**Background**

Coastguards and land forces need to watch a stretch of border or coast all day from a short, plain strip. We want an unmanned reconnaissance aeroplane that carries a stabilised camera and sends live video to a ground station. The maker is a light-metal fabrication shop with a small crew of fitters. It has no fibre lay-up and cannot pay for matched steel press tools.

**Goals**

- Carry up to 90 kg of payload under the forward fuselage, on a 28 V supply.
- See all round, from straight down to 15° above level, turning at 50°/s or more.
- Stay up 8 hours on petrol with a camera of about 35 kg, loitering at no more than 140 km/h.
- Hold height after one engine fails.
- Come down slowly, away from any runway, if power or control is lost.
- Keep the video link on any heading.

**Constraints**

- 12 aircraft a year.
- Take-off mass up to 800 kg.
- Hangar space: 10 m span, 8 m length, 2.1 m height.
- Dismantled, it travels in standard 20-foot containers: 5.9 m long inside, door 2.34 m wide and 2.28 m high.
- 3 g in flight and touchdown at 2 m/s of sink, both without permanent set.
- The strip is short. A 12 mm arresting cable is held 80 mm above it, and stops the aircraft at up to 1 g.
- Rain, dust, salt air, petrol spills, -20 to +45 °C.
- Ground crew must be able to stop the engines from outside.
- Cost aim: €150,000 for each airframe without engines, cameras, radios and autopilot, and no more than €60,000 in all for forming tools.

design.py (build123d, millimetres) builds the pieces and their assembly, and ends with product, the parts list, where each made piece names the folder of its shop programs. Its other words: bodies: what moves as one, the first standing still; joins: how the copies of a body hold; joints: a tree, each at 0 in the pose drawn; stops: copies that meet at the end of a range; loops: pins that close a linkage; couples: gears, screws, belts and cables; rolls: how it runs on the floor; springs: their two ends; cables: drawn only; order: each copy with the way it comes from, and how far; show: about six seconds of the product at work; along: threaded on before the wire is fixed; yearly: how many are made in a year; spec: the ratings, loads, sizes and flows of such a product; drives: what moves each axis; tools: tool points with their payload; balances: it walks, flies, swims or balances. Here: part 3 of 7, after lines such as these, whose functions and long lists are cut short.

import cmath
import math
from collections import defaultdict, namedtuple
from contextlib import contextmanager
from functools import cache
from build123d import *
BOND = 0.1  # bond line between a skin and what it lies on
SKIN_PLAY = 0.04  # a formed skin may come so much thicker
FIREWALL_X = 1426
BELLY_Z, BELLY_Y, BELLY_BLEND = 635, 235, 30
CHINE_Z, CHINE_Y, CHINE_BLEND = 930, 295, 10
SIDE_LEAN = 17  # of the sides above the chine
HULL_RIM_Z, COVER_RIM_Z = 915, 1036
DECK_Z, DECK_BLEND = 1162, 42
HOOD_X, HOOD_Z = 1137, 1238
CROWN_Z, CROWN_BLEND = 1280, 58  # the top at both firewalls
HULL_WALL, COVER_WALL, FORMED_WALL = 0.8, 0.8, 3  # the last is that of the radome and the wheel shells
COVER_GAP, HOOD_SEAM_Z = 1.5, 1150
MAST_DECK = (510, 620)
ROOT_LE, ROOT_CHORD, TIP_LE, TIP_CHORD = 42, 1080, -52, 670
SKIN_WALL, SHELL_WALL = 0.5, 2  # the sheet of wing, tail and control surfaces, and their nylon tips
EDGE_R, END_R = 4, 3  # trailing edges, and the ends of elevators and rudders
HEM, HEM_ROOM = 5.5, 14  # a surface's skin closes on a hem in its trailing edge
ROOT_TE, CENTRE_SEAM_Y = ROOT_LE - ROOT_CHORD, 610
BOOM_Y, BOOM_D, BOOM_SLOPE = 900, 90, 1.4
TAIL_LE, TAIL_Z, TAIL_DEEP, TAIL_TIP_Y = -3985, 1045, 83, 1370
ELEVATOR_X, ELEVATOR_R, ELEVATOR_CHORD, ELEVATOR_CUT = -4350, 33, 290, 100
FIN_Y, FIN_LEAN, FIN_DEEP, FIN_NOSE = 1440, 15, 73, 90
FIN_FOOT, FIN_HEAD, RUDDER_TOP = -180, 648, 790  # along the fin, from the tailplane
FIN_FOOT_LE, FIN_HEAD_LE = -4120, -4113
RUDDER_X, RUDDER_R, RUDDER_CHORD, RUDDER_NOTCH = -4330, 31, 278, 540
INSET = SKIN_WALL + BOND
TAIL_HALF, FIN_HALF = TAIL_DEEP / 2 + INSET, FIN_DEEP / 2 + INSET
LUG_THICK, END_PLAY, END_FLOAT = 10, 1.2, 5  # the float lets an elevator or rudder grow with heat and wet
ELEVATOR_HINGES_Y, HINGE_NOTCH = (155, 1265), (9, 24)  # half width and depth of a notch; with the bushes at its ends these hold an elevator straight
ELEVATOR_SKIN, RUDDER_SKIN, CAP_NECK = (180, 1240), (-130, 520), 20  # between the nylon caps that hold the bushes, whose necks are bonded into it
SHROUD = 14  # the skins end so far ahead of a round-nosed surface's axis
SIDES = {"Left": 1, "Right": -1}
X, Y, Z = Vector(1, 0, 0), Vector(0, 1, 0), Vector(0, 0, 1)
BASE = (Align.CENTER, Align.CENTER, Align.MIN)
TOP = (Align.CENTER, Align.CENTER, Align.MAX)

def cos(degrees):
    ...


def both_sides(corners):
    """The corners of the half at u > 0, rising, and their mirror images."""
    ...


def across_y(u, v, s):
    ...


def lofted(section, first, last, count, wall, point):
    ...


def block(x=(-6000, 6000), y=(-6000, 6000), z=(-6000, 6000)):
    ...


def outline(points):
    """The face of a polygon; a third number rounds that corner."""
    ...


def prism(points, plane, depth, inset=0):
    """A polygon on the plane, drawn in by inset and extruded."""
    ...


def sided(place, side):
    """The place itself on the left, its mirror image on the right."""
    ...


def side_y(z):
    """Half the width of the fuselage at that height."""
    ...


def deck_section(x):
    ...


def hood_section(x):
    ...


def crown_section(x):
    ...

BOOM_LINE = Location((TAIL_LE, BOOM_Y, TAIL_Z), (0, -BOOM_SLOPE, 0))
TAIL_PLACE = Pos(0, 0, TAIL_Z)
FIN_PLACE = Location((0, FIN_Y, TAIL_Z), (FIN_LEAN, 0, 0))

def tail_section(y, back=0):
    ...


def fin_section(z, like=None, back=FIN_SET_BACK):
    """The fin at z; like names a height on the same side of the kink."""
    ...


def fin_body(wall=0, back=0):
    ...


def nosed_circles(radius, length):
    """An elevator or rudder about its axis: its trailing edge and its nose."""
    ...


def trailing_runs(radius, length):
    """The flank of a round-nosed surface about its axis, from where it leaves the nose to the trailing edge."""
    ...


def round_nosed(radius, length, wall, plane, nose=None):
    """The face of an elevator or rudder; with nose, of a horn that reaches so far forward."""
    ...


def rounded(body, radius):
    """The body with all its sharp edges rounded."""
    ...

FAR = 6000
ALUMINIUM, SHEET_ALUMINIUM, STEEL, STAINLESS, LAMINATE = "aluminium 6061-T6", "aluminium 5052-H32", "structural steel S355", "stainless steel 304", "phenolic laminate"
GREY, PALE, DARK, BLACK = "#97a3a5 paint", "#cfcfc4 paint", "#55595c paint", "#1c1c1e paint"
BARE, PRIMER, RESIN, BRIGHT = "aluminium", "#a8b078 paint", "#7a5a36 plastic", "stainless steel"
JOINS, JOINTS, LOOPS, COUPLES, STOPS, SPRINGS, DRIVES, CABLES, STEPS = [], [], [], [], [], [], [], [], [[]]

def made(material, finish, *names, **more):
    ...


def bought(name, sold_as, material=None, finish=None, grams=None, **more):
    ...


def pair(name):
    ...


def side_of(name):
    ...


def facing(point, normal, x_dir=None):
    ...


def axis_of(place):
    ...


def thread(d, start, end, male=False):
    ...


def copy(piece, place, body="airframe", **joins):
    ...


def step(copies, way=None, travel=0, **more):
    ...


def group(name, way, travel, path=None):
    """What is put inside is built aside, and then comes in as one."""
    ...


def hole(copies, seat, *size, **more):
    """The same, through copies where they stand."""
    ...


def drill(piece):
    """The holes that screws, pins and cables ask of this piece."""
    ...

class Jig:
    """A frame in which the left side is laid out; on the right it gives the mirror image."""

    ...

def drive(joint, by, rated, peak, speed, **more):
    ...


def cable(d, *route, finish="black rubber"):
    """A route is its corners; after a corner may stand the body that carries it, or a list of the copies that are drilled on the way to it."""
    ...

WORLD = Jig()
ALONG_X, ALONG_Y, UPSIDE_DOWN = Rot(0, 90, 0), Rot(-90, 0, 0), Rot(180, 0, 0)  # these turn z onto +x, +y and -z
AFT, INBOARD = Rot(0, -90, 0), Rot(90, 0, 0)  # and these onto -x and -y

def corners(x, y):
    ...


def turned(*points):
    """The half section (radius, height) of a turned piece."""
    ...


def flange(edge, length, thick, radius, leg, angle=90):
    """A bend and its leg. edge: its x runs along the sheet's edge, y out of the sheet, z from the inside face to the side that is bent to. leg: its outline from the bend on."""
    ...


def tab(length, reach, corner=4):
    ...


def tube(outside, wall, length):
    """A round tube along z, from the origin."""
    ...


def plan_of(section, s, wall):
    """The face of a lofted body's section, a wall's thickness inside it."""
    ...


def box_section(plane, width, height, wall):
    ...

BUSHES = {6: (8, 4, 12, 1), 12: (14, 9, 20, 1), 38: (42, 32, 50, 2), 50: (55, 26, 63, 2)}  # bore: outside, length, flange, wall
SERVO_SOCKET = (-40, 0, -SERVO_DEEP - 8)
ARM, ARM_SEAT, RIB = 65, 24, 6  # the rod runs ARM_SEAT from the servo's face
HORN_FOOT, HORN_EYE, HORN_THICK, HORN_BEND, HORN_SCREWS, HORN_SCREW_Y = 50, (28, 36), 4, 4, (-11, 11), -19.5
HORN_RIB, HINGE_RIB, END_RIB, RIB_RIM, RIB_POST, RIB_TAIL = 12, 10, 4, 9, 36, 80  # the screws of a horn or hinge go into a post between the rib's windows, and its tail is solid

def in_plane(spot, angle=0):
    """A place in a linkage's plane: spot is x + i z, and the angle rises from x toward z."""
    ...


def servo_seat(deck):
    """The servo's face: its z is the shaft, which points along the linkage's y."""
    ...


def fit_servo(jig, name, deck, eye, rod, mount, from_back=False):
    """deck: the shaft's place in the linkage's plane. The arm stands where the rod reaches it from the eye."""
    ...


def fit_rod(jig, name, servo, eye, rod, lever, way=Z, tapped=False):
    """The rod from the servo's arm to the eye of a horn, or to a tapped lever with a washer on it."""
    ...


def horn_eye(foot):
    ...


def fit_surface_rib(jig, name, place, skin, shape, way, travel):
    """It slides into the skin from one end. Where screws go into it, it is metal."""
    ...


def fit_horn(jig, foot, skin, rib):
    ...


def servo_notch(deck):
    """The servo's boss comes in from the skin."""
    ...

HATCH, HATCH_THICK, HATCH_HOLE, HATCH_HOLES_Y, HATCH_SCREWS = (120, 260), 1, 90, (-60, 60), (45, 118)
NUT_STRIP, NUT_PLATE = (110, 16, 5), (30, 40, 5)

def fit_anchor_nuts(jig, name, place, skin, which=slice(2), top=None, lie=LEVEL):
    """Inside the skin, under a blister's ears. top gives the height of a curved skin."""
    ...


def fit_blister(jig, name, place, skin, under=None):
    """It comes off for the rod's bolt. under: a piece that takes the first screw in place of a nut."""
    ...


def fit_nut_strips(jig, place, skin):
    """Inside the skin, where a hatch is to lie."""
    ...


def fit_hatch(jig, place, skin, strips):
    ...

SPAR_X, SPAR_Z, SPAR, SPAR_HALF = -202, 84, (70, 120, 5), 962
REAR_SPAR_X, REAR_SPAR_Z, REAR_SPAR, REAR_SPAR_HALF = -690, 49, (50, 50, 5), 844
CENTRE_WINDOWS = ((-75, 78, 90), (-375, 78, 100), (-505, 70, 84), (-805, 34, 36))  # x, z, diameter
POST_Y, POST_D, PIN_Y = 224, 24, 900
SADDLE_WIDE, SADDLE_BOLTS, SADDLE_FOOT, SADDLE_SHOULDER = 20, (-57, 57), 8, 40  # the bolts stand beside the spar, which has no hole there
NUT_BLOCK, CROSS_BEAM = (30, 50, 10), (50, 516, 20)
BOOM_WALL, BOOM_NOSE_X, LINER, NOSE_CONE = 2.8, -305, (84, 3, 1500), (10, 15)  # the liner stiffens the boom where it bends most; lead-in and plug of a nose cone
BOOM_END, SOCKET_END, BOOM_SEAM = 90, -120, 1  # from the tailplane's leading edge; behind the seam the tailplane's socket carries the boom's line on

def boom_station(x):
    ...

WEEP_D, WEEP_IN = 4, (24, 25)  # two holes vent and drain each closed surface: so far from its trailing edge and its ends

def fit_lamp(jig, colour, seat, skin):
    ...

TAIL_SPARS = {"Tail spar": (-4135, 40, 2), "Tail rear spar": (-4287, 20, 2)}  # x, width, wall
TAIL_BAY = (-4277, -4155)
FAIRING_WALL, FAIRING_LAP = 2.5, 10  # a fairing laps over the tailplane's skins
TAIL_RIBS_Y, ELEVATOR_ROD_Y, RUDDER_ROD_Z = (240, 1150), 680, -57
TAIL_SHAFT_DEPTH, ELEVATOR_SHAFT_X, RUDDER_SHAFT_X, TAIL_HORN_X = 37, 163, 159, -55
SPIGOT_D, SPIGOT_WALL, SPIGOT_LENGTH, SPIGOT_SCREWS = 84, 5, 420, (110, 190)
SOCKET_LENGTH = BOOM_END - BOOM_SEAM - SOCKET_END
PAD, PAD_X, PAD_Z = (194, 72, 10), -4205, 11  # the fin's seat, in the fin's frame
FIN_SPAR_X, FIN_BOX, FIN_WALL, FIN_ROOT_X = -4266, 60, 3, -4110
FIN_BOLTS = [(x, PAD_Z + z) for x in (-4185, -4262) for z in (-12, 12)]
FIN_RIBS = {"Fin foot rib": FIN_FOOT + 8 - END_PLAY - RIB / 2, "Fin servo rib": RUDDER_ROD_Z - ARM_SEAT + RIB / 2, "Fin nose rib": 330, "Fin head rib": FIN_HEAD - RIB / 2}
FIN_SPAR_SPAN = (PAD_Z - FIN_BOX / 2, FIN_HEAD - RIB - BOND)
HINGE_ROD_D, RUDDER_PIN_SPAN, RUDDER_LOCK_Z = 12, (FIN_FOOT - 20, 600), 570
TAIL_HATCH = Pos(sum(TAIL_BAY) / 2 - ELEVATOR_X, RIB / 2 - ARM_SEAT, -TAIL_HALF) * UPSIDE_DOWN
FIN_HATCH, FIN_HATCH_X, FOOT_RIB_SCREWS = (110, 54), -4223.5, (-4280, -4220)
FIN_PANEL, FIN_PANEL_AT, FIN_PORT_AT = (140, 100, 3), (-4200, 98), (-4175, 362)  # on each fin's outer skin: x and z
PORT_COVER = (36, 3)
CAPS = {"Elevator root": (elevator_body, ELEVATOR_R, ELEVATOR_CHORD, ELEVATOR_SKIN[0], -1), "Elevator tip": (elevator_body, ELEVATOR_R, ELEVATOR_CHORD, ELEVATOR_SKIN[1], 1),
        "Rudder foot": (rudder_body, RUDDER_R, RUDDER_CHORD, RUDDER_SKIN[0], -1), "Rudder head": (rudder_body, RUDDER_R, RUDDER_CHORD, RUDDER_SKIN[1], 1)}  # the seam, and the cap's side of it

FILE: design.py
@cache
def make_boom_spigot():
    with BuildPart() as spigot:
        add(Pos(0, 0, -5) * tube(SPIGOT_D, SPIGOT_WALL, SPIGOT_LENGTH + 5))
        split(bisect_by=Plane.XY.rotated((0, BOOM_SLOPE, 0)))
        drill("Boom spigot")
    return spigot.part


@cache
def make_boom_socket():
    with BuildPart() as socket:
        add(tube(BOOM_D, BOOM_WALL, SOCKET_LENGTH))
    return socket.part


ELEVATOR_DECK = Pos(ELEVATOR_SHAFT_X, 0, TAIL_HALF - TAIL_SHAFT_DEPTH)
RUDDER_DECK = Pos(RUDDER_SHAFT_X, 0, FIN_HALF - TAIL_SHAFT_DEPTH)
ELEVATOR_BLISTER, RUDDER_BLISTER = Pos(ELEVATOR_SHAFT_X, -4, TAIL_HALF), Pos(RUDDER_SHAFT_X, -4, FIN_HALF)


@cache
def make_tail_rib(name="Tail rib"):
    """Between the spars, about the elevator's axis."""
    middle = sum(TAIL_BAY) / 2 - ELEVATOR_X
    with BuildPart() as rib:
        with BuildSketch(Plane.XZ):
            with Locations((middle, 0)):
                Rectangle(TAIL_BAY[1] - TAIL_BAY[0] - 2 * BOND, TAIL_DEEP)
                if name == "Tail rib":
                    SlotOverall(90, 50, mode=Mode.SUBTRACT)
            if name != "Tail rib":
                servo_notch(ELEVATOR_DECK)
        extrude(amount=RIB / 2, both=True)
        drill(name)
    return rib.part


def make_elevator_servo_rib():
    return make_tail_rib("Elevator servo rib")


def cap_body(name, wall=0):
    """The end of an elevator or rudder, with the neck that goes into its skin."""
    body, radius, length, seam, way = CAPS[name]
    neck = Solid.extrude(round_nosed(radius, length, INSET + wall, Plane.XY.offset(seam + way * (wall - CAP_NECK))), Z * way * (CAP_NECK + 8))
    return (body(wall) & block(z=(seam + way * (BOND + wall), way * FAR))) + rounded(neck & block(x=(HEM_ROOM + wall - length, FAR)), END_R - wall)


@cache
def make_surface_cap(name):
    with BuildPart() as cap:
        add(cap_body(name))
        add(cap_body(name, SHELL_WALL), mode=Mode.SUBTRACT)
        drill(name)
    return cap.part


@cache
def make_elevator_axle():
    with BuildPart() as axle:
        Cylinder(HINGE_ROD_D / 2, 2 * TAIL_TIP_Y)
        drill("Elevator axle")
    return axle.part


@cache
def make_rudder_axle():
    with BuildPart() as axle:
        Cylinder(HINGE_ROD_D / 2, RUDDER_PIN_SPAN[1] - RUDDER_PIN_SPAN[0], align=BASE)
        drill("Rudder axle")
    return axle.part


@cache
def make_fairing(name):
    """It carries the tailplane's section on to the fin."""
    fin = TAIL_PLACE.inverse() * FIN_PLACE
    with BuildPart() as fairing:
        add(lofted(tail_section, TAIL_TIP_Y - FAIRING_LAP, FIN_Y + 20, 2, -BOND - FAIRING_WALL, across_y))
        rear_wall = block(x=(-FAR, RUDDER_X + SHROUD + FAIRING_WALL), y=(TAIL_TIP_Y + 1, FAR))
        add(lofted(tail_section, TAIL_TIP_Y - 2 * FAIRING_LAP, FIN_Y + 25, 2, -BOND, across_y) - rear_wall, mode=Mode.SUBTRACT)
        split(bisect_by=Plane.YZ.offset(RUDDER_X + SHROUD))
        add(fin * block(y=(-14, FAR)), mode=Mode.SUBTRACT)
        add(fin * fin_body(-0.4), mode=Mode.SUBTRACT)
        if side_of(name) < 0:
            mirror(about=Plane.XZ, mode=Mode.REPLACE)
    return fairing.part


@cache
def make_fin_spar(name):
    with BuildPart() as spar:
        extrude(box_section(Plane.XY, FIN_DEEP, FIN_BOX, FIN_WALL), (FIN_SPAR_SPAN[1] - FIN_SPAR_SPAN[0]) / 2, both=True)
        drill(name)
    return spar.part


@cache
def make_fin_root(name):
    with BuildPart() as root:
        extrude(box_section(Plane.YZ, FIN_BOX, FIN_DEEP, FIN_WALL), FIN_ROOT_X - FIN_SPAR_X - FIN_BOX / 2)
        drill(name)
    return root.part


@cache
def make_fin_rib(name):
    """A rib of the fin, about the rudder's axis; its z points outboard."""
    z = FIN_RIBS[name]
    aft = FIN_SPAR_X - RUDDER_X + (FIN_BOX / 2 + BOND if name == "Fin nose rib" else -FIN_BOX / 2)
    with BuildPart() as rib:
        with BuildSketch(Plane.XZ):
            add(Pos(-RUDDER_X, 0) * plan_of(fin_section, z + math.copysign(RIB / 2, z), INSET))
            with Locations((aft, 0)):
                Rectangle(500, 100, align=(Align.MIN, Align.CENTER), mode=Mode.INTERSECT)
            if name == "Fin foot rib":
                add(outline([(aft, -28), (aft, 28), (-18, 16, 14), (-18, -16, 14)]))
            elif name == "Fin servo rib":
                servo_notch(RUDDER_DECK)
            elif name == "Fin nose rib":
                with Locations((aft + 70, 0)):
                    SlotOverall(100, 40, mode=Mode.SUBTRACT)
        extrude(amount=RIB / 2, both=True)
        drill(name)
    return rib.part


@cache
def make_fin_hatch():
    """It covers the fin's four bolts."""
    with BuildPart() as hatch:
        with BuildSketch():
            RectangleRounded(*FIN_HATCH, 12)
        extrude(amount=HATCH_THICK)
        drill("Fin hatch")
    return hatch.part


@cache
def make_fin_panel():
    long, wide, thick = FIN_PANEL
    with BuildPart() as panel:
        with BuildSketch():
            RectangleRounded(long, wide, 16)
        extrude(amount=thick)
        fillet(panel.edges().group_by(Axis.Z)[-1], 2)
    return panel.part


@cache
def make_port_cover():
    """A round raised blank, on each fin and under the right stop switch."""
    d, thick = PORT_COVER
    with BuildPart() as port_cover:
        Cylinder(d / 2, thick, align=BASE)
    return port_cover.part


@cache
def make_hinge_block():
    """It fills the rudder's notch, and leads the lamp's cable up the axis."""
    low, front = RUDDER_NOTCH - 2 + END_FLOAT, FIN_SPAR_X - FIN_BOX / 2 - BOND - RUDDER_X
    with BuildPart() as hinge_block:
        with BuildSketch(Plane.XY.offset(low)):
            Circle(RUDDER_R)
            Rectangle(front, 2 * RUDDER_R, align=(Align.MIN, Align.CENTER))
        extrude(amount=FIN_HEAD - low)
        with Locations((0, 0, FIN_HEAD)):
            Hole(HINGE_ROD_D / 2 + 0.15)
        with Locations((0, 0, RUDDER_PIN_SPAN[1] + 4)):
            Box(front, 10, 30, align=(Align.MIN, Align.CENTER, Align.MIN), mode=Mode.SUBTRACT)
        drill("Hinge block")
    return hinge_block.part


def flank_foot(radius, length):
    start, end = trailing_runs(radius, length)
    slope = (start - end).imag / (start - end).real
    return in_plane(complex(TAIL_HORN_X, start.imag + slope * (TAIL_HORN_X - start.real) + 0.05), math.degrees(math.atan(slope)))


def far_flank(foot):
    """The other flank of a symmetric surface."""
    return Rot(180, 0, 0) * foot


def fit_bushes(jig, surface, seats, depth):
    for seat in seats:
        jig.hole(surface, seat, BUSHES[HINGE_ROD_D][0] + 0.1, depth)
        jig.fit(f"Bush {HINGE_ROD_D}", seat, axis_of(seat), 14, glue=surface)


def fit_nosed_surface(jig, plane, kind, foot, place, travel):
    """An elevator or rudder: skin, rib, caps and horn. In the caps' place z runs along the span; the rib comes so far from the tip."""
    skin, caps = jig.fit(f"{jig.hand} {kind}"), {name: cap for name, cap in CAPS.items() if name.startswith(kind.title())}
    _, radius, length, *_ = next(iter(caps.values()))
    outward = Y if plane.way(Y).dot(jig.way(axis_of(place))) > 0 else -Y
    rib = fit_surface_rib(plane, f"{kind.title()} horn hard point", Pos(0, HORN_SCREW_Y, 0), skin, (nosed_circles(radius, length), HORN_RIB, TAIL_HORN_X), outward, travel)
    ends = [jig.fit(name, place, axis_of(place) * way, CAP_NECK + 5, glue=skin) for name, (*_, way) in caps.items()]
    return skin, *ends, fit_horn(plane, foot, skin, rib)


def fit_fin(fin, pad):
    hand, name, axis = fin.hand, f"{fin.hand.lower()} rudder", fin * Pos(RUDDER_X, 0, 0)
    plane, foot = (axis * Pos(0, 0, RUDDER_ROD_Z) * ALONG_Y).flipped(), flank_foot(RUDDER_R, RUDDER_CHORD)
    with group(f"{hand} fin", fin.way(Y), 100):
        inner = fin.shell(f"{hand} fin inner skin", 100)
        with group(f"{hand} fin frame", fin.way(Y), 100):
            spar = fin.fit(f"{hand} fin spar", Pos(FIN_SPAR_X, 0, sum(FIN_SPAR_SPAN) / 2) * Rot(0, 0, 90), glue=inner)
            root = fin.fit(f"{hand} fin root", Pos(FIN_SPAR_X + FIN_BOX / 2, 0, PAD_Z) * ALONG_Y, X, 20, weld=spar, glue=inner)
        ribs = [axis.fit(rib, Pos(0, 0, z) * ALONG_Y, Y, 100, glue=inner) for rib, z in list(FIN_RIBS.items())[1:]]
        servo = fit_servo(plane, name, RUDDER_DECK, horn_eye(foot), "Short rod", ribs[0], True)
        with group(f"{hand} fin outside", fin.way(Y), 100):
            outer = fin.shell(f"{hand} fin outer skin", glue=[inner, spar, root, *ribs])
            fit_anchor_nuts(plane, "Tail blister", RUDDER_BLISTER, outer, slice(1, 2), lie=Pos(0, 0, BOND / 2) * Rot(0, 0, math.degrees(math.atan((FIN_FOOT_LE - TAIL_LE) / FIN_FOOT))))  # along the swept nose, clear of its curve
            for piece, (x, z) in (("Fin panel", FIN_PANEL_AT), ("Port cover", FIN_PORT_AT)):
                fin.fit(piece, Pos(x, FIN_HALF, z) * ALONG_Y, Y, 20, glue=outer)
        foot_rib = axis.fit("Fin foot rib", Pos(0, 0, FIN_RIBS["Fin foot rib"]) * ALONG_Y, (-1, 0, -1), 30)  # the servo comes out past it
        for turn, skin in ((ALONG_Y, outer), (INBOARD, inner)):
            fin.screws("Button screw", 3, 8, [Pos(x, 0, FIN_RIBS["Fin foot rib"]) * turn * Pos(0, 0, FIN_HALF + SKIN_PLAY) for x in FOOT_RIB_SCREWS], [skin], foot_rib)
        hinge_block = axis.fit("Hinge block", way=-X, travel=60, glue=spar)
        with group(name, fin.way(-X), 300):
            moving = axis.of(name)
            _, heel, rudder, horn = fit_nosed_surface(moving, plane.of(name), "rudder", foot, Location(), 620)
            fit_bushes(moving, heel, [Pos(0, 0, FIN_FOOT + 8) * UPSIDE_DOWN], RUDDER_SKIN[0] + CAP_NECK - FIN_FOOT)
            fit_bushes(moving, rudder, [Pos(0, 0, RUDDER_NOTCH - 2)], RUDDER_NOTCH + CAP_NECK - RUDDER_SKIN[1])
            lamp = fit_lamp(moving, "White", Pos(0, 0, RUDDER_TOP), rudder)
        axle = axis.fit("Rudder axle", Pos(0, 0, RUDDER_PIN_SPAN[0]) * Rot(0, 0, 90), -Z, 820)
        axis.hole(foot_rib, Pos(0, 0, FIN_FOOT + 10), HINGE_ROD_D + 0.2, 14)
        lock = Pos(0, 14, RUDDER_LOCK_Z) * ALONG_Y
        for way in (lock, Rot(0, 0, 180) * lock):
            axis.hole(hinge_block, way * Pos(0, 0, 20), 8, 20)
        axis.screws("Cap screw", 4, 20, [lock], [hinge_block], axle)
        axis.hinge(name, "airframe", (0, 0, 0), Z, (-25, 25))
        fit_rod(plane, name, servo, horn_eye(foot), "Short rod", horn)
        drive(name, servo[:2], 25, 50, 90)
        fit_blister(plane, "Tail blister", RUDDER_BLISTER, outer, root)
    heads = [Pos(x, FIN_WALL - FIN_DEEP / 2, z) * ALONG_Y for x, z in FIN_BOLTS]
    for head in heads:
        fin.hole([spar, root, outer], head * Pos(0, 0, FIN_DEEP), 15, 10)
    fin.screws("Cap screw", 8, 16, heads, [spar, root, inner], pad)
    seat = Pos(FIN_HATCH_X, FIN_HALF, PAD_Z) * ALONG_Y
    hatch = fin.fit("Fin hatch", seat, Y, 20)
    fin.screws("Button screw", 3, 8, [seat * Pos(0, y, HATCH_THICK) for y in (-18, 18)], [hatch, outer], root)
    x = TAIL_SPARS["Tail spar"][0]
    inlet, hub, socket = fin.point(x, -70, PAD_Z), fin.point(x, 0, PAD_Z), plane(servo_seat(RUDDER_DECK) * Pos(SERVO_SOCKET))
    below = (fin().inverse() * socket * Pos(0, 0, -17)).position
    cable(5, inlet, hub, [pad, inner, root], fin.point(x, 0, -100), [root, ribs[0]], fin.point(x, 0, -135), fin.point(x - 28, 0, below.Z), fin.point(below.X, 0, below.Z), socket.position)
    cable(4, inlet, hub, fin.point(FIN_SPAR_X, 0, PAD_Z), [spar], fin.point(FIN_SPAR_X, 0, 618), axis.point(0, 0, 618), [spar], axis.point(0, 0, 700), [rudder], name, lamp, name)
    return inlet

def fit_tail(booms):
    tail, axis = Jig(TAIL_PLACE), Jig(Pos(ELEVATOR_X, 0, TAIL_Z))
    sides, foot, spar_x = list(SIDES.values()), flank_foot(ELEVATOR_R, ELEVATOR_CHORD), TAIL_SPARS["Tail spar"][0]
    hinges = {side: Jig(axis.frame, side) for side in sides}
    planes = {side: hinges[side] * Pos(0, ELEVATOR_ROD_Y, 0) for side in sides}
    names = {side: f"{hinges[side].hand.lower()} elevator" for side in sides}
    pads, spigots, servos, ribs, spigot_x = {}, {}, {}, [], boom_station(spar_x + TAIL_SPARS["Tail spar"][1] / 2)
    with group("tailplane", Jig(BOOM_LINE).way(-X), 320):
        spar = tail.fit("Tail spar", Pos(spar_x, 0, 0))
        seat = Pos(PAD_X, -FIN_HALF - PAD[2] / 2, PAD_Z)
        pads[1] = Jig(FIN_PLACE).fit("Fin pad", seat, Y, 20, weld=spar)
        rear = tail.fit("Tail rear spar", Pos(TAIL_SPARS["Tail rear spar"][0], 0, 0), -X, 40, weld=pads[1])
        pads[-1] = Jig(FIN_PLACE, -1).fit("Fin pad", seat, Y, 20, weld=[spar, rear])
        lugs = axis.fit_all("Hinge lug", [Location(), *(Pos(0, side * y, 0) for y in (*ELEVATOR_HINGES_Y, TAIL_TIP_Y - LUG_THICK / 2) for side in sides)], -X, 20, weld=rear)
        axis.hole(lugs[0], Pos(0, LUG_THICK, 0) * ALONG_Y, HINGE_ROD_D + 0.3, 2 * LUG_THICK)
        for side in sides:
            spigots[side] = Jig(BOOM_LINE, side).fit("Boom spigot", Pos(spigot_x, 0, 0) * ALONG_X, X, 20, weld=spar)
        for side in sides:
            Jig(BOOM_LINE, side).fit("Boom socket", Pos(SOCKET_END, 0, 0) * ALONG_X, X, SPIGOT_LENGTH + 10, glue=spigots[side])
            Jig(BOOM_LINE, side).fit("Spigot nose", Pos(spigot_x + SPIGOT_LENGTH, 0, 0) * ALONG_X, X, 30, glue=spigots[side])
            ribs += hinges[side].fit_all("Tail rib", [Pos(0, y, 0) for y in TAIL_RIBS_Y], Z, 90, glue=[spar, rear])
            ribs.append(planes[side].fit("Elevator servo rib", Pos(0, RIB / 2 - ARM_SEAT, 0), Z, 90, glue=[spar, rear]))
            servos[side] = fit_servo(planes[side], names[side], ELEVATOR_DECK, horn_eye(foot), "Short rod", ribs[-1])
        with group("tailplane underside", -Z, 100):
            lower = tail.shell("Tailplane lower skin", glue=[spar, rear, *ribs])
            strips = {side: fit_nut_strips(planes[side], TAIL_HATCH, lower) for side in sides}
        with group("tailplane upper side", Z, 100):
            upper = tail.shell("Tailplane upper skin", glue=[lower, spar, rear, *ribs])
            for side in sides:
                fit_anchor_nuts(planes[side], "Tail blister", ELEVATOR_BLISTER, upper)
        horns = {}
        for side, name in names.items():
            with group(name, -X, 100):
                moving = hinges[side].of(name)
                elevator, *caps, horns[side] = fit_nosed_surface(moving, planes[side].of(name), "elevator", foot, ALONG_Y, 620)
                ends = [Pos(0, LUG_THICK / 2 + END_PLAY, 0) * INBOARD, Pos(0, TAIL_TIP_Y - LUG_THICK - END_FLOAT, 0) * ALONG_Y]
                fit_bushes(moving, caps[0], ends[:1], ELEVATOR_SKIN[0] + CAP_NECK)
                fit_bushes(moving, caps[1], ends[1:], TAIL_TIP_Y - ELEVATOR_SKIN[1] + CAP_NECK)
                for y, cap in zip(ELEVATOR_HINGES_Y, caps):  # into the notch from ahead, and then into its inboard wall
                    bush = copy(f"Bush {HINGE_ROD_D}", moving(Pos(0, y - HINGE_NOTCH[0], 0) * ALONG_Y), name, glue=cap)
                    step([bush], path=[[0, side * BUSHES[HINGE_ROD_D][1], 0], [2 * ELEVATOR_R, 0, 0]])
                for y in (ELEVATOR_SKIN[0] + WEEP_IN[1], ELEVATOR_SKIN[1] - WEEP_IN[1]):
                    moving.hole(elevator, Pos(0, y, 0) * far_flank(foot) * Pos(WEEP_IN[0] + 12 - ELEVATOR_CHORD - TAIL_HORN_X, 0, 0), WEEP_D, SKIN_WALL + 1)
        axle = axis.fit("Elevator axle", ALONG_Y, Y, 2 * TAIL_TIP_Y + 20)
        axis.screws("Cap screw", 4, 20, [Pos(-16, 0, 0) * AFT], [lugs[0]], axle)
        for side, name in names.items():
            hinges[side].hinge(name, "airframe", (0, ELEVATOR_ROD_Y, 0), Y, (-20, 20))
            fit_rod(planes[side], name, servos[side], horn_eye(foot), "Short rod", horns[side])
            drive(name, servos[side][:2], 28, 56, 90)
            fit_blister(planes[side], "Tail blister", ELEVATOR_BLISTER, upper)
            fit_hatch(planes[side], TAIL_HATCH, lower, strips[side])
            tail.fit(f"{hinges[side].hand} fairing", way=Y * side, travel=100, glue=[lower, upper])
    for side in sides:
        boom, half, (tube_copy, loom) = Jig(BOOM_LINE, side), Jig(TAIL_PLACE, side), booms[side]
        boom.screws("Button screw", 6, 10, [Pos(x, 0, 0) * turn * Pos(0, 0, BOOM_D / 2) for x in SPIGOT_SCREWS for turn in (Rot(90 * k, 0, 0) for k in range(4))], [tube_copy], spigots[side])
        inlet, fork = fit_fin(Jig(FIN_PLACE, side), pads[side]), half.point(spar_x, BOOM_Y, -3)
        socket = planes[side](servo_seat(ELEVATOR_DECK) * Pos(SERVO_SOCKET))
        behind = socket * Pos(0, 0, -24)
        along_boom = [*loom, boom.point(boom_station(BOOM_NOSE_X) - 15, 0, -20), boom.point(-60, 0, 0), fork]
        cable(6, *along_boom, [spar], inlet)
        cable(5, *along_boom, Vector(spar_x, behind.position.Y, behind.position.Z), behind.position, [spar], socket.position)


# ---------------------------------------------------------------- fuselage
FLOOR_Z = BELLY_Z + HULL_WALL + BOND
LOWER_LEAN = math.degrees(math.atan((CHINE_Y - BELLY_Y) / (CHINE_Z - BELLY_Z)))
SILL_FOOT_Z, SILL_HEAD_Z, SILL_INNER_Y, SILL_WALL, SILL_FLANGE = 887, 1062, 204, 2.2, 5
LONGERON_Y, LONGERON, LONGERON_WALL, END_FRAME = 180, 30, 5, 8
SHELF_Z, BEAM_HALF = FLOOR_Z + LONGERON, LONGERON_Y - LONGERON / 2 - BOND
FRAMES = {"Tank rear frame": (ROOT_TE - 6, crown_section), "Tank front frame": (ROOT_LE + 7, deck_section), "Mast frame": (MAST_DECK[0] + 4, deck_section),
          "Hood frame": (HOOD_X + 4, hood_section), "End frame": (FIREWALL_X - END_FRAME / 2, hood_section)}
TANK_BAY = (FRAMES["Tank rear frame"][0] + RIB / 2, FRAMES["Tank front frame"][0] - RIB / 2)
END_PAD, END_PAD_AT = (120, 200, 15), (110, 870)  # foam takes up the tank's scatter, warming and swelling, 20 in all; y and z
TANK_SPAN, TANK_TOP, TANK_WALL, TANK_GAP = (TANK_BAY[0] + END_PAD[2], TANK_BAY[1] - END_PAD[2]), 1006, 4, 11
TANK_FLOOR, BARB_Z = (TANK_BAY[1] - TANK_BAY[0] - 2, 2 * LONGERON_Y + LONGERON, 3), SHELF_Z + 37
TANK_FOOT, FILLER_AT, SENDER_X = SHELF_Z + BOND + TANK_FLOOR[2], (-100, 964), -450  # the filler lies flush in the left sill
OUTLET_Y, OUTLET_BARBS, BARB_BORE, SPIGOT_REACH, PICKUP_HIGH = 78, (-30, 32), 5.4, 32, 14  # the outlet has a barb at each end; the spigots of tee and pickups
TANK_OUTLET = Pos(TANK_SPAN[0], OUTLET_Y, BARB_Z) * AFT
HAND_HOLE_X, HAND_HOLE_THREAD, HAND_HOLE_HIGH = -880, 130, 16  # in the tank's roof, over the outlet and the tee
TEE_AT = Pos(HAND_HOLE_X, OUTLET_Y, TANK_FOOT + TANK_WALL)
PICKUPS = (TEE_AT * Pos(0, -140, 0) * Rot(0, 0, 90), TEE_AT * Pos(820, 0, 0) * Rot(0, 0, 180))  # one at each end of the tank; its spigot looks at the tee
VENT_X, VENT_Y, VENT_BARB, VENT_MAST_Y = CENTRE_WINDOWS[1][0], 110, 30, 520  # the mast stands under the left wing, above the fuel and far from the ram scoop
SIGNAL_SLOT, SIGNAL_Z = (-90, 76, 16), SHELF_Z - 7  # thin cables pass under the tank's floor: y, width and height of their slot
OUTLET_Z, AIR_OUTLET, TROUGH_THICK = 1198, (286, 52), 0.8  # the front engine's cooling air leaves through the hood's step
TROUGH_FLANGE, TROUGH_FLANGE_THICK, TROUGH_SCREWS, TROUGH_GASKET, TROUGH_SQUEEZE = (332, 64), 1.5, corners(157, 16), 2, 0.3
LATCH, LATCHES = (100, 28, 3), {"Avionics cover": (800, COVER_RIM_Z, 0), "Hood": (1270, HOOD_SEAM_Z, 0), "Parachute cover": (-1408, 1100, 90)}  # x, z, turn
TANK_PADS_X, TANK_PAD = (-900, -450, -50), (120, 36, COVER_RIM_Z - SILL_FLANGE - TANK_TOP)
GEAR_BEAM, GEAR_BEAM_X, NOSE_BEAM_SPAN, NOSE_BEAM_THICK, MAST_BEAM = (300, 20), -590, (HOOD_X + 8, FIREWALL_X - END_FRAME - BOND), 16, (300, 10)
CROSS_BEAM_Z = COVER_RIM_Z - SILL_FLANGE - CROSS_BEAM[2]
GEAR_STRUT_WALL, GEAR_STRUT_HIGH, TANK_GROOVE = 3, CROSS_BEAM_Z - SHELF_Z, 40  # a strut in a groove at each side of the tank takes the landing up to the wing
CHANNEL_Y, CHANNEL_Z = 212, 657  # power leads pass the tank outside the right longeron, and fuel outside the left
FIREWALL_THICK, FIREWALL_BEND, FIREWALL_FLANGE, FIREWALL_INSET = 1, 1.5, 24, COVER_WALL + 0.4
COVER_SCREW_Z = 1050
COVER_SCREWS = {"Payload cover": (100, 460), "Mast deck": (565,), "Avionics cover": (670, 880, 1090), "Hood": (1185, 1375), "Parachute cover": (-1375, -1090)}
Door = namedtuple("Door", "span screws lips openings")
DOORS = {"Front door": Door((555, 1295), (636, 926, 1217), (660, 925, 1190), (781, 1040)), "Rear door": Door((-1400, -890), (-1340, -949), (-1290, -1000), (-1230,))}
DOOR_Z, DOOR_HIGH, DOOR_THICK, DOOR_SCREW_UP = 792, 232, 1, 68
LIP_SECTION, LIP_LENGTH = [(0, -13), (3, -13), (5.2, -11.5), (6, -9), (6, 9), (5.2, 11.5), (3.5, 13), (DOOR_THICK + 0.2, 11), (DOOR_THICK + 0.2, 0), (0, 0)], 110
HAND_HOLE = 140  # round
SCOOP_X, SCOOP, DRAINS = -965, (130, 80, 42), ((-324, 0), (-1340, 135))
HOOK_PORT_X = -420
BELLY_PORTS, SWITCH_AT, HULL_PORT_Z = ((490, 97), (480, 150), (HOOK_PORT_X, 0)), (1365, 860), 798
made(ALUMINIUM, GREY, *pair("sill"))
made(ALUMINIUM, BARE, "Longeron", "Cross beam", "Gear strut", "Gear beam", "Nose beam", "Mast beam", "Deck post", "End frame", "Tank floor", "Hood strap")
made(LAMINATE, RESIN, "Mast frame")
made(LAMINATE, GREY, "Hood frame", "Tank front frame", "Tank rear frame")
made(STAINLESS, BRIGHT, "Firewall", "Front firewall", "Outlet trough", "Trough lid", "Trough flange")
made("silicone", "#b0482a rubber", "Trough gasket")  # the firewall grade has glass cloth in it
made("HDPE", "#e6e2d0 plastic", "Tank")
made("foam", "#303030 foam", "Tank pad", "Tank end pad")
made(SHEET_ALUMINIUM, GREY, *DOORS, "Hood side")
made("aluminium 6063-T6", GREY, "Door lip")
made("PA12", GREY, "Scoop", "Cover latch")
bought("Tank fitting", "HDPE spin-weld fitting with a barb at each end for 1/4 inch hose", "HDPE", "#e6e2d0 plastic", 15)
bought("Vent valve", "HDPE spin-weld tank vent with float and roll-over valve, barb for 1/4 inch hose", "HDPE", "#e6e2d0 plastic", 30)
bought("Hand hole neck", f"HDPE weld-on tank neck, thread {HAND_HOLE_THREAD} x 4", "HDPE", "#e6e2d0 plastic", 70, threads=[thread(HAND_HOLE_THREAD, Z * 4, Z * HAND_HOLE_HIGH, True)])
bought("Hand hole lid", f"HDPE screw lid with FKM seal, thread {HAND_HOLE_THREAD} x 4", "HDPE", "#202020 plastic", 80, threads=[thread(HAND_HOLE_THREAD, Z * 5, Z * HAND_HOLE_HIGH)])
bought("Fuel tee", "brass tee with barbs for 1/4 inch hose", "brass", "brass", 30)
bought("Filler", "HDPE spin-weld filler neck with dry-break valve and flush cap", "HDPE", "#c0281e plastic", 120)
bought("Level sender", "capacitive fuel level sender 28 V, 310 long, in its HDPE spin-weld boss", "HDPE", "#e6e2d0 plastic", 180)
bought("Fuel pickup", "weighted fuel pickup with screen and a barb for 1/4 inch hose, which shuts when it is uncovered", "brass", "brass", 60)
bought("Shear screw M4x10", "nylon button screw M4 x 10", "nylon", "#e8e8e0 plastic", 0.2, threads=[thread(4, Z * 0, -Z * 10, True)])
bought("Drain", "drain mast with barb for 1/4 inch hose", "nylon", "#303030 plastic", 12)
bought("Stop switch", "guarded latching two-pole stop switch 28 V 5 A, normally open, sealed", "aluminium", BLACK, 40, threads=[thread(20, Z * 0, -Z * 10, True)])
SWITCH_NUT = (24, 4)  # across flats, height
bought("Switch nut", "panel nut M20 x 1.5, {} across flats, {} high".format(*SWITCH_NUT), "brass", "chrome", 6, threads=[thread(20, Z * 0, Z * SWITCH_NUT[1])])


def inside_y(z, depth):
    return side_y(z) - depth / cos(SIDE_LEAN if z > CHINE_Z else LOWER_LEAN)


def on_side(x, z, out=0):
    """A place on the left side; its y points out of the skin and its z up the slope."""
    return Location((x, side_y(z), z), (SIDE_LEAN if z > CHINE_Z else -LOWER_LEAN, 0, 0)) * Pos(0, out, 0)


def filler_seat():
    return on_side(*FILLER_AT, -TANK_GAP) * ALONG_Y


def sill_section():
    at = lambda z, depth: (round(inside_y(z, depth), 3), z)
    rim, ledge, lip, under = HULL_RIM_Z + 0.4, COVER_RIM_Z - 0.4, HULL_WALL + BOND, COVER_RIM_Z - SILL_FLANGE
    return [at(SILL_FOOT_Z, lip), at(rim, lip), at(rim, 0), at(CHINE_Z - 6, 0), at(CHINE_Z, 1), at(CHINE_Z + 6, 0), at(ledge, 0), at(ledge, COVER_WALL + 0.05), at(SILL_HEAD_Z, COVER_WALL + 0.05),
            at(SILL_HEAD_Z, COVER_WALL + SILL_FLANGE), at(COVER_RIM_Z, COVER_WALL + SILL_FLANGE), (SILL_INNER_Y, COVER_RIM_Z), (SILL_INNER_Y, under), at(under, SILL_WALL + 0.5),
            at(CHINE_Z, SILL_WALL + 1), at(rim + 4, lip + SILL_WALL), at(SILL_FOOT_Z, lip + SILL_WALL)]


@cache
def make_sill(name):
    with BuildPart() as sill:
        with BuildSketch(Plane.YZ):
            add(outline([(y * side_of(name), z) for y, z in sill_section()]))
        extrude(amount=FIREWALL_X, both=True)
        drill(name)
    return sill.part


@cache
def make_longeron():
    with BuildPart() as longeron:
        extrude(box_section(Plane.YZ, LONGERON, LONGERON, LONGERON_WALL), FIREWALL_X - END_FRAME - BOND, both=True)
        drill("Longeron")
    return longeron.part


@cache
def make_cross_beam():
    """Under the sills; the wing's bolts go into it."""
    with BuildPart() as cross_beam:
        Box(*CROSS_BEAM)
        drill("Cross beam")
    return cross_beam.part


@cache
def make_gear_strut():
    with BuildPart() as strut:
        extrude(box_section(Plane.XY, LONGERON, LONGERON, GEAR_STRUT_WALL), GEAR_STRUT_HIGH)
    return strut.part


@cache
def make_frame(name):
    x, section = FRAMES[name]
    thick, lip, head_lip = END_FRAME if name == "End frame" else RIB, HULL_WALL + SILL_WALL + 2 * BOND, COVER_WALL + SILL_FLANGE + 4 * BOND
    at = lambda z, depth: (inside_y(z, depth), z)
    foot, under, over, head = SILL_FOOT_Z - 1, COVER_RIM_Z - SILL_FLANGE - BOND, COVER_RIM_Z + BOND, SILL_HEAD_Z + 1
    notch = [(400, foot), at(foot, lip), at(CHINE_Z - 4, lip), at(CHINE_Z + 4, lip), at(under, lip), (SILL_INNER_Y - 1, under), (SILL_INNER_Y - 1, over), at(over, head_lip), at(head, head_lip), (400, head)]
    with BuildPart() as frame:
        with BuildSketch(Plane.YZ):
            add(plan_of(section, x - thick, HULL_WALL + BOND))
            for side in SIDES.values():
                add(outline([(y * side, z) for y, z in notch]), mode=Mode.SUBTRACT)
                if name != "End frame":
                    add(outline([(side * y, z) for y, z in ((BEAM_HALF, 600), (CHANNEL_Y + 60, 600), (CHANNEL_Y + 60, SHELF_Z + BOND), (BEAM_HALF, SHELF_Z + BOND))]), mode=Mode.SUBTRACT)
            if name in ("Mast frame", "Hood frame"):
                with Locations((0, 905)):
                    RectangleRounded(350, 400, 50, mode=Mode.SUBTRACT)
            if name == "End frame":
                for y, z, wide, high in ((0, 1008, 230, 285), (0, 715, 280, 70), (-218, 910, 55, 200), (218, 910, 55, 200), (0, OUTLET_Z, *AIR_OUTLET)):
                    with Locations((y, z)):
                        RectangleRounded(wide, high, 15, mode=Mode.SUBTRACT)
            if name == "Hood frame":
                with Locations((0, OUTLET_Z)):
                    with GridLocations(42, 0, 7, 1):
                        RectangleRounded(34, AIR_OUTLET[1], 6, mode=Mode.SUBTRACT)
            if name.startswith("Tank"):
                with Locations((SIGNAL_SLOT[0], SIGNAL_Z)):
                    SlotOverall(*SIGNAL_SLOT[1:], mode=Mode.SUBTRACT)
        extrude(amount=thick / 2, both=True)
        drill(name)
    return frame.part


def beam(name, length, width, thick, windows=()):
    with BuildPart() as plate:
        with BuildSketch():
            RectangleRounded(length, width, 5)
            for x, y, long, wide in windows:
                with Locations((x, y)):
                    RectangleRounded(long, wide, min(15, wide / 3), mode=Mode.SUBTRACT)
        extrude(amount=thick)
        drill(name)
    return plate.part


@cache
def make_gear_beam():
    return beam("Gear beam", GEAR_BEAM[0], 2 * BEAM_HALF, GEAR_BEAM[1], [(-70, 0, 110, 190), (70, -105, 110, 70), (70, 105, 110, 70)])


@cache
def make_nose_beam():
    return beam("Nose beam", NOSE_BEAM_SPAN[1] - NOSE_BEAM_SPAN[0], 2 * BEAM_HALF, NOSE_BEAM_THICK, [(-60, 0, 122, 60), (0, -122, 210, 50), (0, 122, 210, 50)])


@cache
def make_mast_beam():
    return beam("Mast beam", MAST_DECK[1] - MAST_DECK[0] - 14 - 2 * BOND, *MAST_BEAM)


@cache
def make_tank_floor():
    long, wide, thick = TANK_FLOOR
    with BuildPart() as floor:
        with BuildSketch():
            RectangleRounded(long, wide, 5)
            with GridLocations(105, 105, 10, 3):
                Circle(38, mode=Mode.SUBTRACT)
            with Locations(*((REAR_SPAR_X - sum(TANK_SPAN) / 2, side * wide / 2) for side in SIDES.values())):
                RectangleRounded(TANK_GROOVE, 2 * LONGERON + 6, 3, mode=Mode.SUBTRACT)
        extrude(amount=thick)
    return floor.part


@cache
def tank_body(wall=0):
    section = [(inside_y(z, TANK_GAP + wall), z) for z in (TANK_FOOT + wall, CHINE_Z + 0.1, TANK_TOP - wall)]
    with BuildPart() as body:
        add(prism(both_sides(section), Plane.YZ.offset(TANK_SPAN[0] + wall), TANK_SPAN[1] - TANK_SPAN[0] - 2 * wall))
        fillet([edge for edge in body.edges() if abs(edge.center().Z - CHINE_Z) > 1], 22 - wall)
        with BuildSketch(Plane.XY.offset(BELLY_Z)):
            with Locations(*((REAR_SPAR_X, side * (LONGERON_Y + 100)) for side in SIDES.values())):
                RectangleRounded(TANK_GROOVE + 2 * wall, TANK_GROOVE + 200 + 2 * wall, 10 + wall)
        extrude(amount=COVER_RIM_Z - BELLY_Z, mode=Mode.SUBTRACT)
    return rounded(body.part, 11 - wall)


@cache
def make_tank():
    with BuildPart() as tank:
        add(tank_body())
        add(tank_body(TANK_WALL), mode=Mode.SUBTRACT)
        drill("Tank")
    return tank.part


@cache
def make_tank_pad():
    with BuildPart() as pad:
        Box(*TANK_PAD)
    return pad.part


@cache
def make_tank_end_pad():
    with BuildPart() as pad:
        Box(*END_PAD, align=BASE)
    return pad.part


def barb(root, tip):
    """The half section of a barb for 1/4 inch hose, from its root to the bore at its tip."""
    ridge = tip - math.copysign(8, tip - root)
    return [(3.5, root), (3.5, ridge), (4, ridge), (3.3, tip), (BARB_BORE / 2, tip)]


def make_tank_fitting():
    with BuildPart() as fitting:
        revolve(turned(*barb(-TANK_WALL, OUTLET_BARBS[0])[::-1], (7, -TANK_WALL), (7, 0), (12, 0), (12, 5), *barb(5, OUTLET_BARBS[1])), Axis.Z)
    return fitting.part


def make_vent_valve():
    """Its float shuts it while fuel covers it."""
    with BuildPart() as valve:
        revolve(turned((BARB_BORE / 2, -24), (12, -24), (12, 0), (20, 0), (20, 5), *barb(5, VENT_BARB)), Axis.Z)
    return valve.part


def make_hand_hole_neck():
    r = HAND_HOLE_THREAD / 2
    with BuildPart() as neck:
        revolve(turned((r - 7, -TANK_WALL), (r - 3, -TANK_WALL), (r - 3, 0), (r + 11, 0), (r + 11, 4), (r, 4), (r, HAND_HOLE_HIGH), (r - 7, HAND_HOLE_HIGH)), Axis.Z)
    return neck.part


def make_hand_hole_lid():
    r, top = HAND_HOLE_THREAD / 2, HAND_HOLE_HIGH + 4
    with BuildPart() as lid:
        revolve(turned((0, HAND_HOLE_HIGH), (r, HAND_HOLE_HIGH), (r, 5), (r + 5, 5), (r + 5, top, 2), (0, top)), Axis.Z)
    return lid.part


def spigot_seat(turn=0):
    """On the tee or a pickup, which stand on z = 0."""
    return Rot(0, 0, turn) * Pos(0, 0, PICKUP_HIGH / 2) * ALONG_X


def add_spigots(turns):
    spigot = Solid.revolve(turned((BARB_BORE / 2, 0), *barb(0, SPIGOT_REACH)), 360, Axis.Z)
    add([spigot_seat(turn) * spigot for turn in turns])
    with Locations(*(spigot_seat(turn) for turn in turns)):
        Cylinder(BARB_BORE / 2, SPIGOT_REACH, align=BASE, mode=Mode.SUBTRACT)


def make_fuel_tee():
    with BuildPart() as tee:
        Box(PICKUP_HIGH, PICKUP_HIGH, PICKUP_HIGH, align=BASE)
        add_spigots((0, 180, -90))
    return tee.part


@cache
def make_filler():
    with BuildPart() as filler:
        revolve(turned((15, -4), (18, -4), (18, 0), (26, 0), (26, 4), (21, 4), (21, TANK_GAP, 1), (0, TANK_GAP), (0, 7), (15, 7)), Axis.Z)
    return filler.part


@cache
def make_level_sender():
    with BuildPart() as sender:
        revolve(turned((0, -310), (5, -310), (5, -4), (18, -4), (18, 0), (26, 0), (26, 4), (20, 4), (20, 18, 3), (0, 18)), Axis.Z)
    return sender.part


@cache
def make_fuel_pickup():
    with BuildPart() as pickup:
        Cylinder(15, PICKUP_HIGH, align=BASE)
        fillet(pickup.edges().sort_by(Axis.Z)[-1], 2)
        add_spigots([0])
        Cylinder(11, PICKUP_HIGH / 2 + 1, align=BASE, mode=Mode.SUBTRACT)
        Box(30, 8, 2, align=BASE, mode=Mode.SUBTRACT)
    return pickup.part


@cache
def make_drain():
    with BuildPart() as drain:
        revolve(turned((2.7, -14), (3.5, -14), (4, 0), (20, 0), (20, 3), (8, 6), (6, 24), (2.7, 24)), Axis.Z)
    return drain.part


@cache
def make_stop_switch():
    with BuildPart() as switch:
        revolve(turned((0, -36), (8, -36), (8, -10), (10, -10), (10, 0), (14, 0), (14, 3), (9, 3), (9, 8, 2), (0, 8)), Axis.Z)
    return switch.part


@cache
def make_switch_nut():
    with BuildPart() as nut:
        with BuildSketch():
            RegularPolygon(SWITCH_NUT[0] / 2, 6, major_radius=False)
            Circle(10, mode=Mode.SUBTRACT)
        extrude(amount=SWITCH_NUT[1])
    return nut.part


@cache
def make_firewall(name):
    """Its face is x = 0; the flanges carry the cowling."""
    bend = FIREWALL_THICK + FIREWALL_BEND
    points = [Vector(0, y, z) for y, z in both_sides([(BELLY_Y, BELLY_Z), (CHINE_Y, CHINE_Z), (side_y(CROWN_Z), CROWN_Z)])]
    edges = []
    for a, b, (head, tail) in zip(points, points[1:] + points[:1], ((34, 14), (14, 62), (62, 62), (62, 14), (14, 34), (34, 34))):
        way = (b - a).normalized()
        inward = X.cross(way) * (FIREWALL_INSET + bend)
        edges.append((a + way * head + inward, b - way * tail + inward))
    with BuildPart() as firewall:
        extrude(Face(Wire.make_polygon([end for edge in edges for end in edge])), FIREWALL_THICK, X)
        for a, b in edges:
            length = (b - a).length
            add(flange(facing(b + X * FIREWALL_THICK, X, a - b), length, FIREWALL_THICK, FIREWALL_BEND, tab(length, FIREWALL_FLANGE - bend)))
        if name == "Front firewall":
            with BuildSketch(Plane.YZ):
                with Locations((0, OUTLET_Z)):
                    RectangleRounded(*AIR_OUTLET, 15)
            extrude(amount=FIREWALL_THICK, mode=Mode.SUBTRACT)
        drill(name)
    return firewall.part


@cache
def make_door(name):
    span = DOORS[name].span
    with BuildPart() as door:
        with BuildSketch(Plane.XZ):
            RectangleRounded(span[1] - span[0], DOOR_HIGH, 25)
        extrude(amount=DOOR_THICK / 2, both=True)
        drill(name)
    return door.part


@cache
def make_door_lip():
    """The door's lower edge drops behind it; its x points up the side."""
    with BuildPart() as lip:
        with BuildSketch(Plane.ZX):
            add(outline(LIP_SECTION))
        extrude(amount=LIP_LENGTH / 2, both=True)
    return lip.part


@cache
def make_scoop():
    """Its mouth looks forward, and airs the tank's bay."""
    long, wide, high = SCOOP
    with BuildPart() as scoop:
        for wall, mode in ((0, Mode.ADD), (3, Mode.SUBTRACT)):
            for x, size in ((long / 2, 1), (5 * wall - long / 2, 0.2)):
                with BuildSketch(Plane.YZ.offset(x)):
                    Trapezoid(wide * (0.3 + 0.7 * size) - 2 * wall, high * size - wall, 75, align=(Align.CENTER, Align.MIN))
            loft(mode=mode)
    return scoop.part


HOOD_LONG, TROUGH_BAY = FIREWALL_X - 0.5 - HOOD_X, (FRAMES["Hood frame"][0] + RIB / 2, FIREWALL_X - END_FRAME)
TROUGH_GRIP = TROUGH_FLANGE_THICK + TROUGH_GASKET - TROUGH_SQUEEZE
TROUGH_LONG = TROUGH_BAY[1] - TROUGH_BAY[0] - 2 * TROUGH_GRIP
HOOD_SIDE_HIGH, HOOD_STRAP = (HOOD_SEAM_Z - COVER_RIM_Z - 1) / cos(SIDE_LEAN), (250, 30, 1.5)  # the strap lies behind the seam
TROUGH_X, TROUGH_TOP = sum(TROUGH_BAY) / 2, OUTLET_Z + AIR_OUTLET[1] / 2


@cache
def make_hood_side():
    with BuildPart() as side:
        Box(HOOD_LONG, COVER_WALL, HOOD_SIDE_HIGH, align=TOP)
        drill("Hood side")
    return side.part


@cache
def make_hood_strap():
    return beam("Hood strap", *HOOD_STRAP)


@cache
def make_cover_latch():
    long, wide, thick = LATCH
    with BuildPart() as latch:
        with BuildSketch():
            add(outline([(-long / 2 - 10, 0, 4), (0, -wide / 2, 20), (long / 2 + 10, 0, 4), (0, wide / 2, 20)]))
        extrude(amount=thick)
        fillet(latch.edges().group_by(Axis.Z)[-1], 1.5)
    return latch.part


@cache
def make_outlet_trough():
    """With its lid it carries the firewall on to the hood's step. Its floor is z = 0."""
    (wide, high), bend = AIR_OUTLET, 1.5
    with BuildPart() as trough:
        Box(TROUGH_LONG, wide - 2 * bend, TROUGH_THICK, align=TOP)
        for turn in (Location(), Rot(0, 0, 180)):
            add(flange(turn * Pos(-TROUGH_LONG / 2, wide / 2 - bend, 0), TROUGH_LONG, TROUGH_THICK, bend, [(0, 0), (TROUGH_LONG, 0), (TROUGH_LONG, high - bend), (0, high - bend)]))
    return trough.part


@cache
def make_trough_lid():
    return beam("Trough lid", TROUGH_LONG, AIR_OUTLET[0] + 12, TROUGH_THICK)


@cache
def make_trough_end(name):
    """The flange at each end of the trough, or its gasket."""
    with BuildPart() as plate:
        with BuildSketch():
            RectangleRounded(*TROUGH_FLANGE, 10)
            RectangleRounded(*AIR_OUTLET, 3, mode=Mode.SUBTRACT)
        extrude(amount=TROUGH_GASKET if name == "Trough gasket" else TROUGH_FLANGE_THICK)
        drill(name)
    return plate.part

def fit_fuselage():
    """The frame is bonded round the tank, and the hull comes on from below."""
    halves = [Jig(side=side) for side in SIDES.values()]
    longerons = [WORLD.fit("Longeron", Pos(0, LONGERON_Y, FLOOR_Z + LONGERON / 2))]
    parts = {"gear beam": WORLD.fit("Gear beam", Pos(GEAR_BEAM_X, 0, FLOOR_Z), Z, 50, glue=longerons)}
    longerons.append(WORLD.fit("Longeron", Pos(0, -LONGERON_Y, FLOOR_Z + LONGERON / 2), -Y, 50, glue=parts["gear beam"]))
    parts["nose beam"] = WORLD.fit("Nose beam", Pos(sum(NOSE_BEAM_SPAN) / 2, 0, FLOOR_Z), Z, 50, glue=longerons)
    floor = WORLD.fit("Tank floor", Pos(sum(TANK_SPAN) / 2, 0, SHELF_Z + BOND), Z, 20, glue=longerons)
    with group("tank", Z, 100):
        tank = WORLD.fit("Tank", rests=floor)
        hand_hole = Pos(HAND_HOLE_X, 0, TANK_TOP)
        ports = [("Tank fitting", TANK_OUTLET, 14.4, 40), ("Filler", filler_seat(), 36.4, 20), ("Level sender", Pos(SENDER_X, 0, TANK_TOP), 36.4, 320),
                 ("Vent valve", Pos(VENT_X, VENT_Y, TANK_TOP), 24.4, 35), ("Hand hole neck", hand_hole, HAND_HOLE_THREAD - 5.6, 20)]
        for name, seat, d, travel in ports:
            hole(tank, seat, d, 6)
            WORLD.fit(name, seat, axis_of(seat), travel, weld=tank)  # spin welded
        for name, place in (*(("Fuel pickup", place) for place in PICKUPS[::-1]), ("Fuel tee", TEE_AT)):  # with their hoses on, through the hand hole; the last hose is then pushed onto the outlet
            x, y, _ = place.position
            step([copy(name, place, rests=tank)], path=[[0, 0, 20], [HAND_HOLE_X - x, -y, 0], [0, 0, TANK_TOP - TANK_FOOT + 20]])
        WORLD.fit("Hand hole lid", hand_hole, Z, 20)
    frames = {}
    for name, x, way in (("Tank rear frame", TANK_BAY[0], -X), ("Tank front frame", TANK_BAY[1], X)):
        with group(name.lower(), way, 80):
            frames[name] = WORLD.fit(name, Pos(FRAMES[name][0], 0, 0), glue=longerons)
            WORLD.fit_all("Tank end pad", [facing((x, side * END_PAD_AT[0], END_PAD_AT[1]), -way, Y) for side in SIDES.values()], -way, 20, glue=frames[name])
    hole(frames["Tank rear frame"], TANK_OUTLET * Pos(0, 0, END_PAD[2] + RIB), 34, RIB + 2)
    struts = []
    for half, longeron in zip(halves, longerons):
        struts.append(half.fit("Gear strut", Pos(REAR_SPAR_X, LONGERON_Y, SHELF_Z), Y, 150, glue=longeron))
        for foot in (Pos(TURRET_X + x, LONGERON_Y, SHELF_Z) for x in (-DECK_POSTS, DECK_POSTS)):
            post, head = half.fit("Deck post", foot, Z, 20, glue=longeron), foot * UPSIDE_DOWN * Pos(0, 0, LONGERON_WALL)
            half.hole(longeron, head * Pos(0, 0, LONGERON - LONGERON_WALL), 11, LONGERON_WALL + 4)
            half.screws("Button screw", 6, 16, [head], [longeron], post)
    masts = WORLD.fit_all("Mast frame", [Pos(MAST_DECK[0] + 4, 0, 0), Pos(MAST_DECK[1] - 4, 0, 0)], Z, 100, glue=longerons)
    parts["mast beam"] = WORLD.fit("Mast beam", Pos(sum(MAST_DECK) / 2, 0, DECK_Z - COVER_WALL - MAST_BEAM[1] - 0.05), Z, 30, glue=masts)
    frames["Hood frame"] = WORLD.fit("Hood frame", Pos(FRAMES["Hood frame"][0], 0, 0), Z, 100, glue=longerons)
    ends = [end.fit("End frame", Pos(FRAMES["End frame"][0], 0, 0), X, 30, glue=longerons) for end in ENDS.values()]
    JOINS.append([ends[0], parts["nose beam"], "glue"])
    sills, cross_beams = {}, []
    for half in halves:
        with group(f"{half.hand} sill", half.way(Y), 600):
            sills[half.side] = WORLD.fit(f"{half.hand} sill", glue=[*frames.values(), *masts, *ends, *cross_beams])
            cross_beams = cross_beams or half.fit_all("Cross beam", [Pos(x, 0, CROSS_BEAM_Z + CROSS_BEAM[2] / 2) for x in (*(SPAR_X + x for x in SADDLE_BOLTS), REAR_SPAR_X)], -Z, 20, glue=sills[half.side])
            half.fit_all("Tank pad", [Pos(x, POST_Y, TANK_TOP + TANK_PAD[2] / 2) for x in TANK_PADS_X], -Z, 20, glue=sills[half.side])
    hole(sills[1], filler_seat() * Pos(0, 0, TANK_GAP), 48, 8)
    JOINS.extend([cross_beams[-1], strut, "glue"] for strut in struts)
    with group("hull", -Z, 320):
        hull = WORLD.fit("Hull", glue=[*sills.values(), *longerons, *frames.values(), *masts, *ends, parts["gear beam"], parts["nose beam"]])
        behind = lambda x: on_side(x, DOOR_Z, -HULL_WALL - BOND / 2 - NUT_PLATE[2] / 2) * Pos(0, 0, DOOR_SCREW_UP) * ALONG_Y
        parts["door nuts"] = {(half.side, x): half.fit("Nut plate", behind(x), -Y, 10, glue=hull) for half in halves for door in DOORS.values() for x in door.screws}
    for x, y in DRAINS:
        seat = Pos(x, y, BELLY_Z - BOND) * UPSIDE_DOWN
        hole(hull, seat, 8.5, 6)
        WORLD.fit("Drain", seat, -Z, 30, glue=hull)
    for x, y in BELLY_PORTS:
        WORLD.grommet(Pos(x, y, BELLY_Z - BOND / 2) * UPSIDE_DOWN, [hull])
    Jig(side=-1).fit("Port cover", on_side(SWITCH_AT[0], HULL_PORT_Z, BOND) * ALONG_Y, Y, 20, glue=hull)
    switches = {side: sided(on_side(*SWITCH_AT) * ALONG_Y, side) for side in SIDES.values()}
    for switch in switches.values():
        hole(hull, switch, 20.5, HULL_WALL + 3)
        WORLD.fit("Stop switch", switch, axis_of(switch), 50)
        WORLD.fit("Switch nut", switch * Pos(0, 0, -HULL_WALL) * UPSIDE_DOWN, -axis_of(switch), 50)
    return dict(parts, hull=hull, sills=sills, cross_beams=cross_beams, longerons=longerons, frames=frames, ends=dict(zip(ENDS, ends)), switches={side: switch * Pos(0, 0, -36) for side, switch in switches.items()})


def fit_trough(hood_frame, end_frame):
    """It is screwed and sealed to both frames, and comes out for the battery."""
    ends = [facing(Vector(TROUGH_X, 0, OUTLET_Z) + way * TROUGH_LONG / 2, way, Y) for way in (-X, X)]
    with group("outlet", Z, 120):
        trough = WORLD.fit("Outlet trough", Pos(TROUGH_X, 0, TROUGH_TOP - AIR_OUTLET[1]))
        lid = WORLD.fit("Trough lid", Pos(TROUGH_X, 0, TROUGH_TOP), Z, 20, weld=trough)
        plates = [WORLD.fit("Trough flange", end, axis_of(end), 20, weld=[trough, lid]) for end in ends]
        WORLD.clinch_nuts([ends[0] * Pos(*spot, 0) * UPSIDE_DOWN for spot in TROUGH_SCREWS], plates[0])
        gaskets = [WORLD.fit("Trough gasket", end * Pos(0, 0, TROUGH_FLANGE_THICK), axis_of(end), 20, glue=plate) for end, plate in zip(ends, plates)]
    WORLD.screws("Button screw", 4, 12, [ends[0] * Pos(*spot, TROUGH_GRIP + RIB) for spot in TROUGH_SCREWS], [hood_frame, gaskets[0]])
    heads = [ends[1] * Pos(*spot, 0) * UPSIDE_DOWN for spot in TROUGH_SCREWS]
    for head in heads:
        WORLD.hole(end_frame, head, 4, TROUGH_GRIP + END_FRAME + 2, "tap", above=0)
    WORLD.screws("Button screw", 4, 10, heads, gaskets[1:], end_frame)


def fit_hood_sides(hood):
    """Gives what the screws go through."""
    sheets = {}
    for half in (Jig(side=side) for side in SIDES.values()):
        seam = on_side(HOOD_X + HOOD_LONG / 2, HOOD_SEAM_Z)
        strap = half.fit("Hood strap", seam * Pos(0, -COVER_WALL - BOND, 0) * INBOARD, -Z, 60, glue=hood)
        sheets[half.side] = half.fit("Hood side", seam * Pos(0, -COVER_WALL / 2, 0), Y, 20, glue=strap)
    return sheets


def fit_cover(name, sills, path=None):
    with group(name.lower(), Z, 150, path):
        cover_copy = WORLD.fit(name)
        sheets = fit_hood_sides(cover_copy) if name == "Hood" else dict.fromkeys(sills, cover_copy)
        if name in LATCHES:
            x, z, turn = LATCHES[name]
            for side in sills:
                Jig(side=side).fit("Cover latch", on_side(x, z, BOND) * ALONG_Y * Rot(0, 0, turn), Y, 20, glue=cover_copy)
        if name == "Avionics cover":
            hole(cover_copy, Pos(*SATELLITE_AT, DECK_Z), SATELLITE[0] + 4 * BOND, COVER_WALL + 1)
            WORLD.fit("Satellite antenna", Pos(*SATELLITE_AT, DECK_Z) * UPSIDE_DOWN, -Z, 130, glue=cover_copy)
    kind, d = ("Shear screw", 4) if name == "Parachute cover" else ("Button screw", 5)  # the ejector shears the four with 1.8 kN
    for side, sill in sills.items():
        Jig(side=side).screws(kind, d, 10, [on_side(x, COVER_SCREW_Z, SKIN_PLAY) * ALONG_Y for x in COVER_SCREWS[name]], [sheets[side]], sill)
    return cover_copy


def fit_doors(hull, nuts):
    for half in (Jig(side=side) for side in SIDES.values()):
        for name, (span, screws, lips, openings) in DOORS.items():
            at = lambda x, out, up=0: on_side(x, DOOR_Z, out) * Pos(0, 0, up)
            door = half.fit(name, at(sum(span) / 2, DOOR_THICK / 2), Y, 30)
            for x in openings:
                half.hole(hull, at(x, 0) * ALONG_Y, HAND_HOLE, 6)
            half.fit_all("Door lip", [at(x, BOND, -DOOR_HIGH / 2 - 0.5) * facing((0, 0, 0), Y, Z) for x in lips], Y, 20, glue=hull)
            for x in screws:
                half.screws("Button screw", 4, 10, [at(x, DOOR_THICK, DOOR_SCREW_UP) * ALONG_Y], [door, hull], nuts[half.side, x])
        half.hole([door, hull], at(SCOOP_X + 20, DOOR_THICK, -20) * ALONG_Y, 36, 8)
        half.fit("Scoop", at(SCOOP_X, DOOR_THICK + BOND, -20) * ALONG_Y, Y, 30, glue=door)


# ---------------------------------------------------------------- power units; the rear one is the front one turned round
ENDS = {"front": Jig(), "rear": Jig(Rot(0, 0, 180))}
CRANK_Z, PROP_Z, ENGINE_X, FLANGE_X = 925, 1150, 1640, 2194
PROP_D, PROP_HUB, PROP_PITCH, PROP_BOLTS, REAR_PROP_ANGLE = 1400, (120, 50), 1250, (75, 6), 35
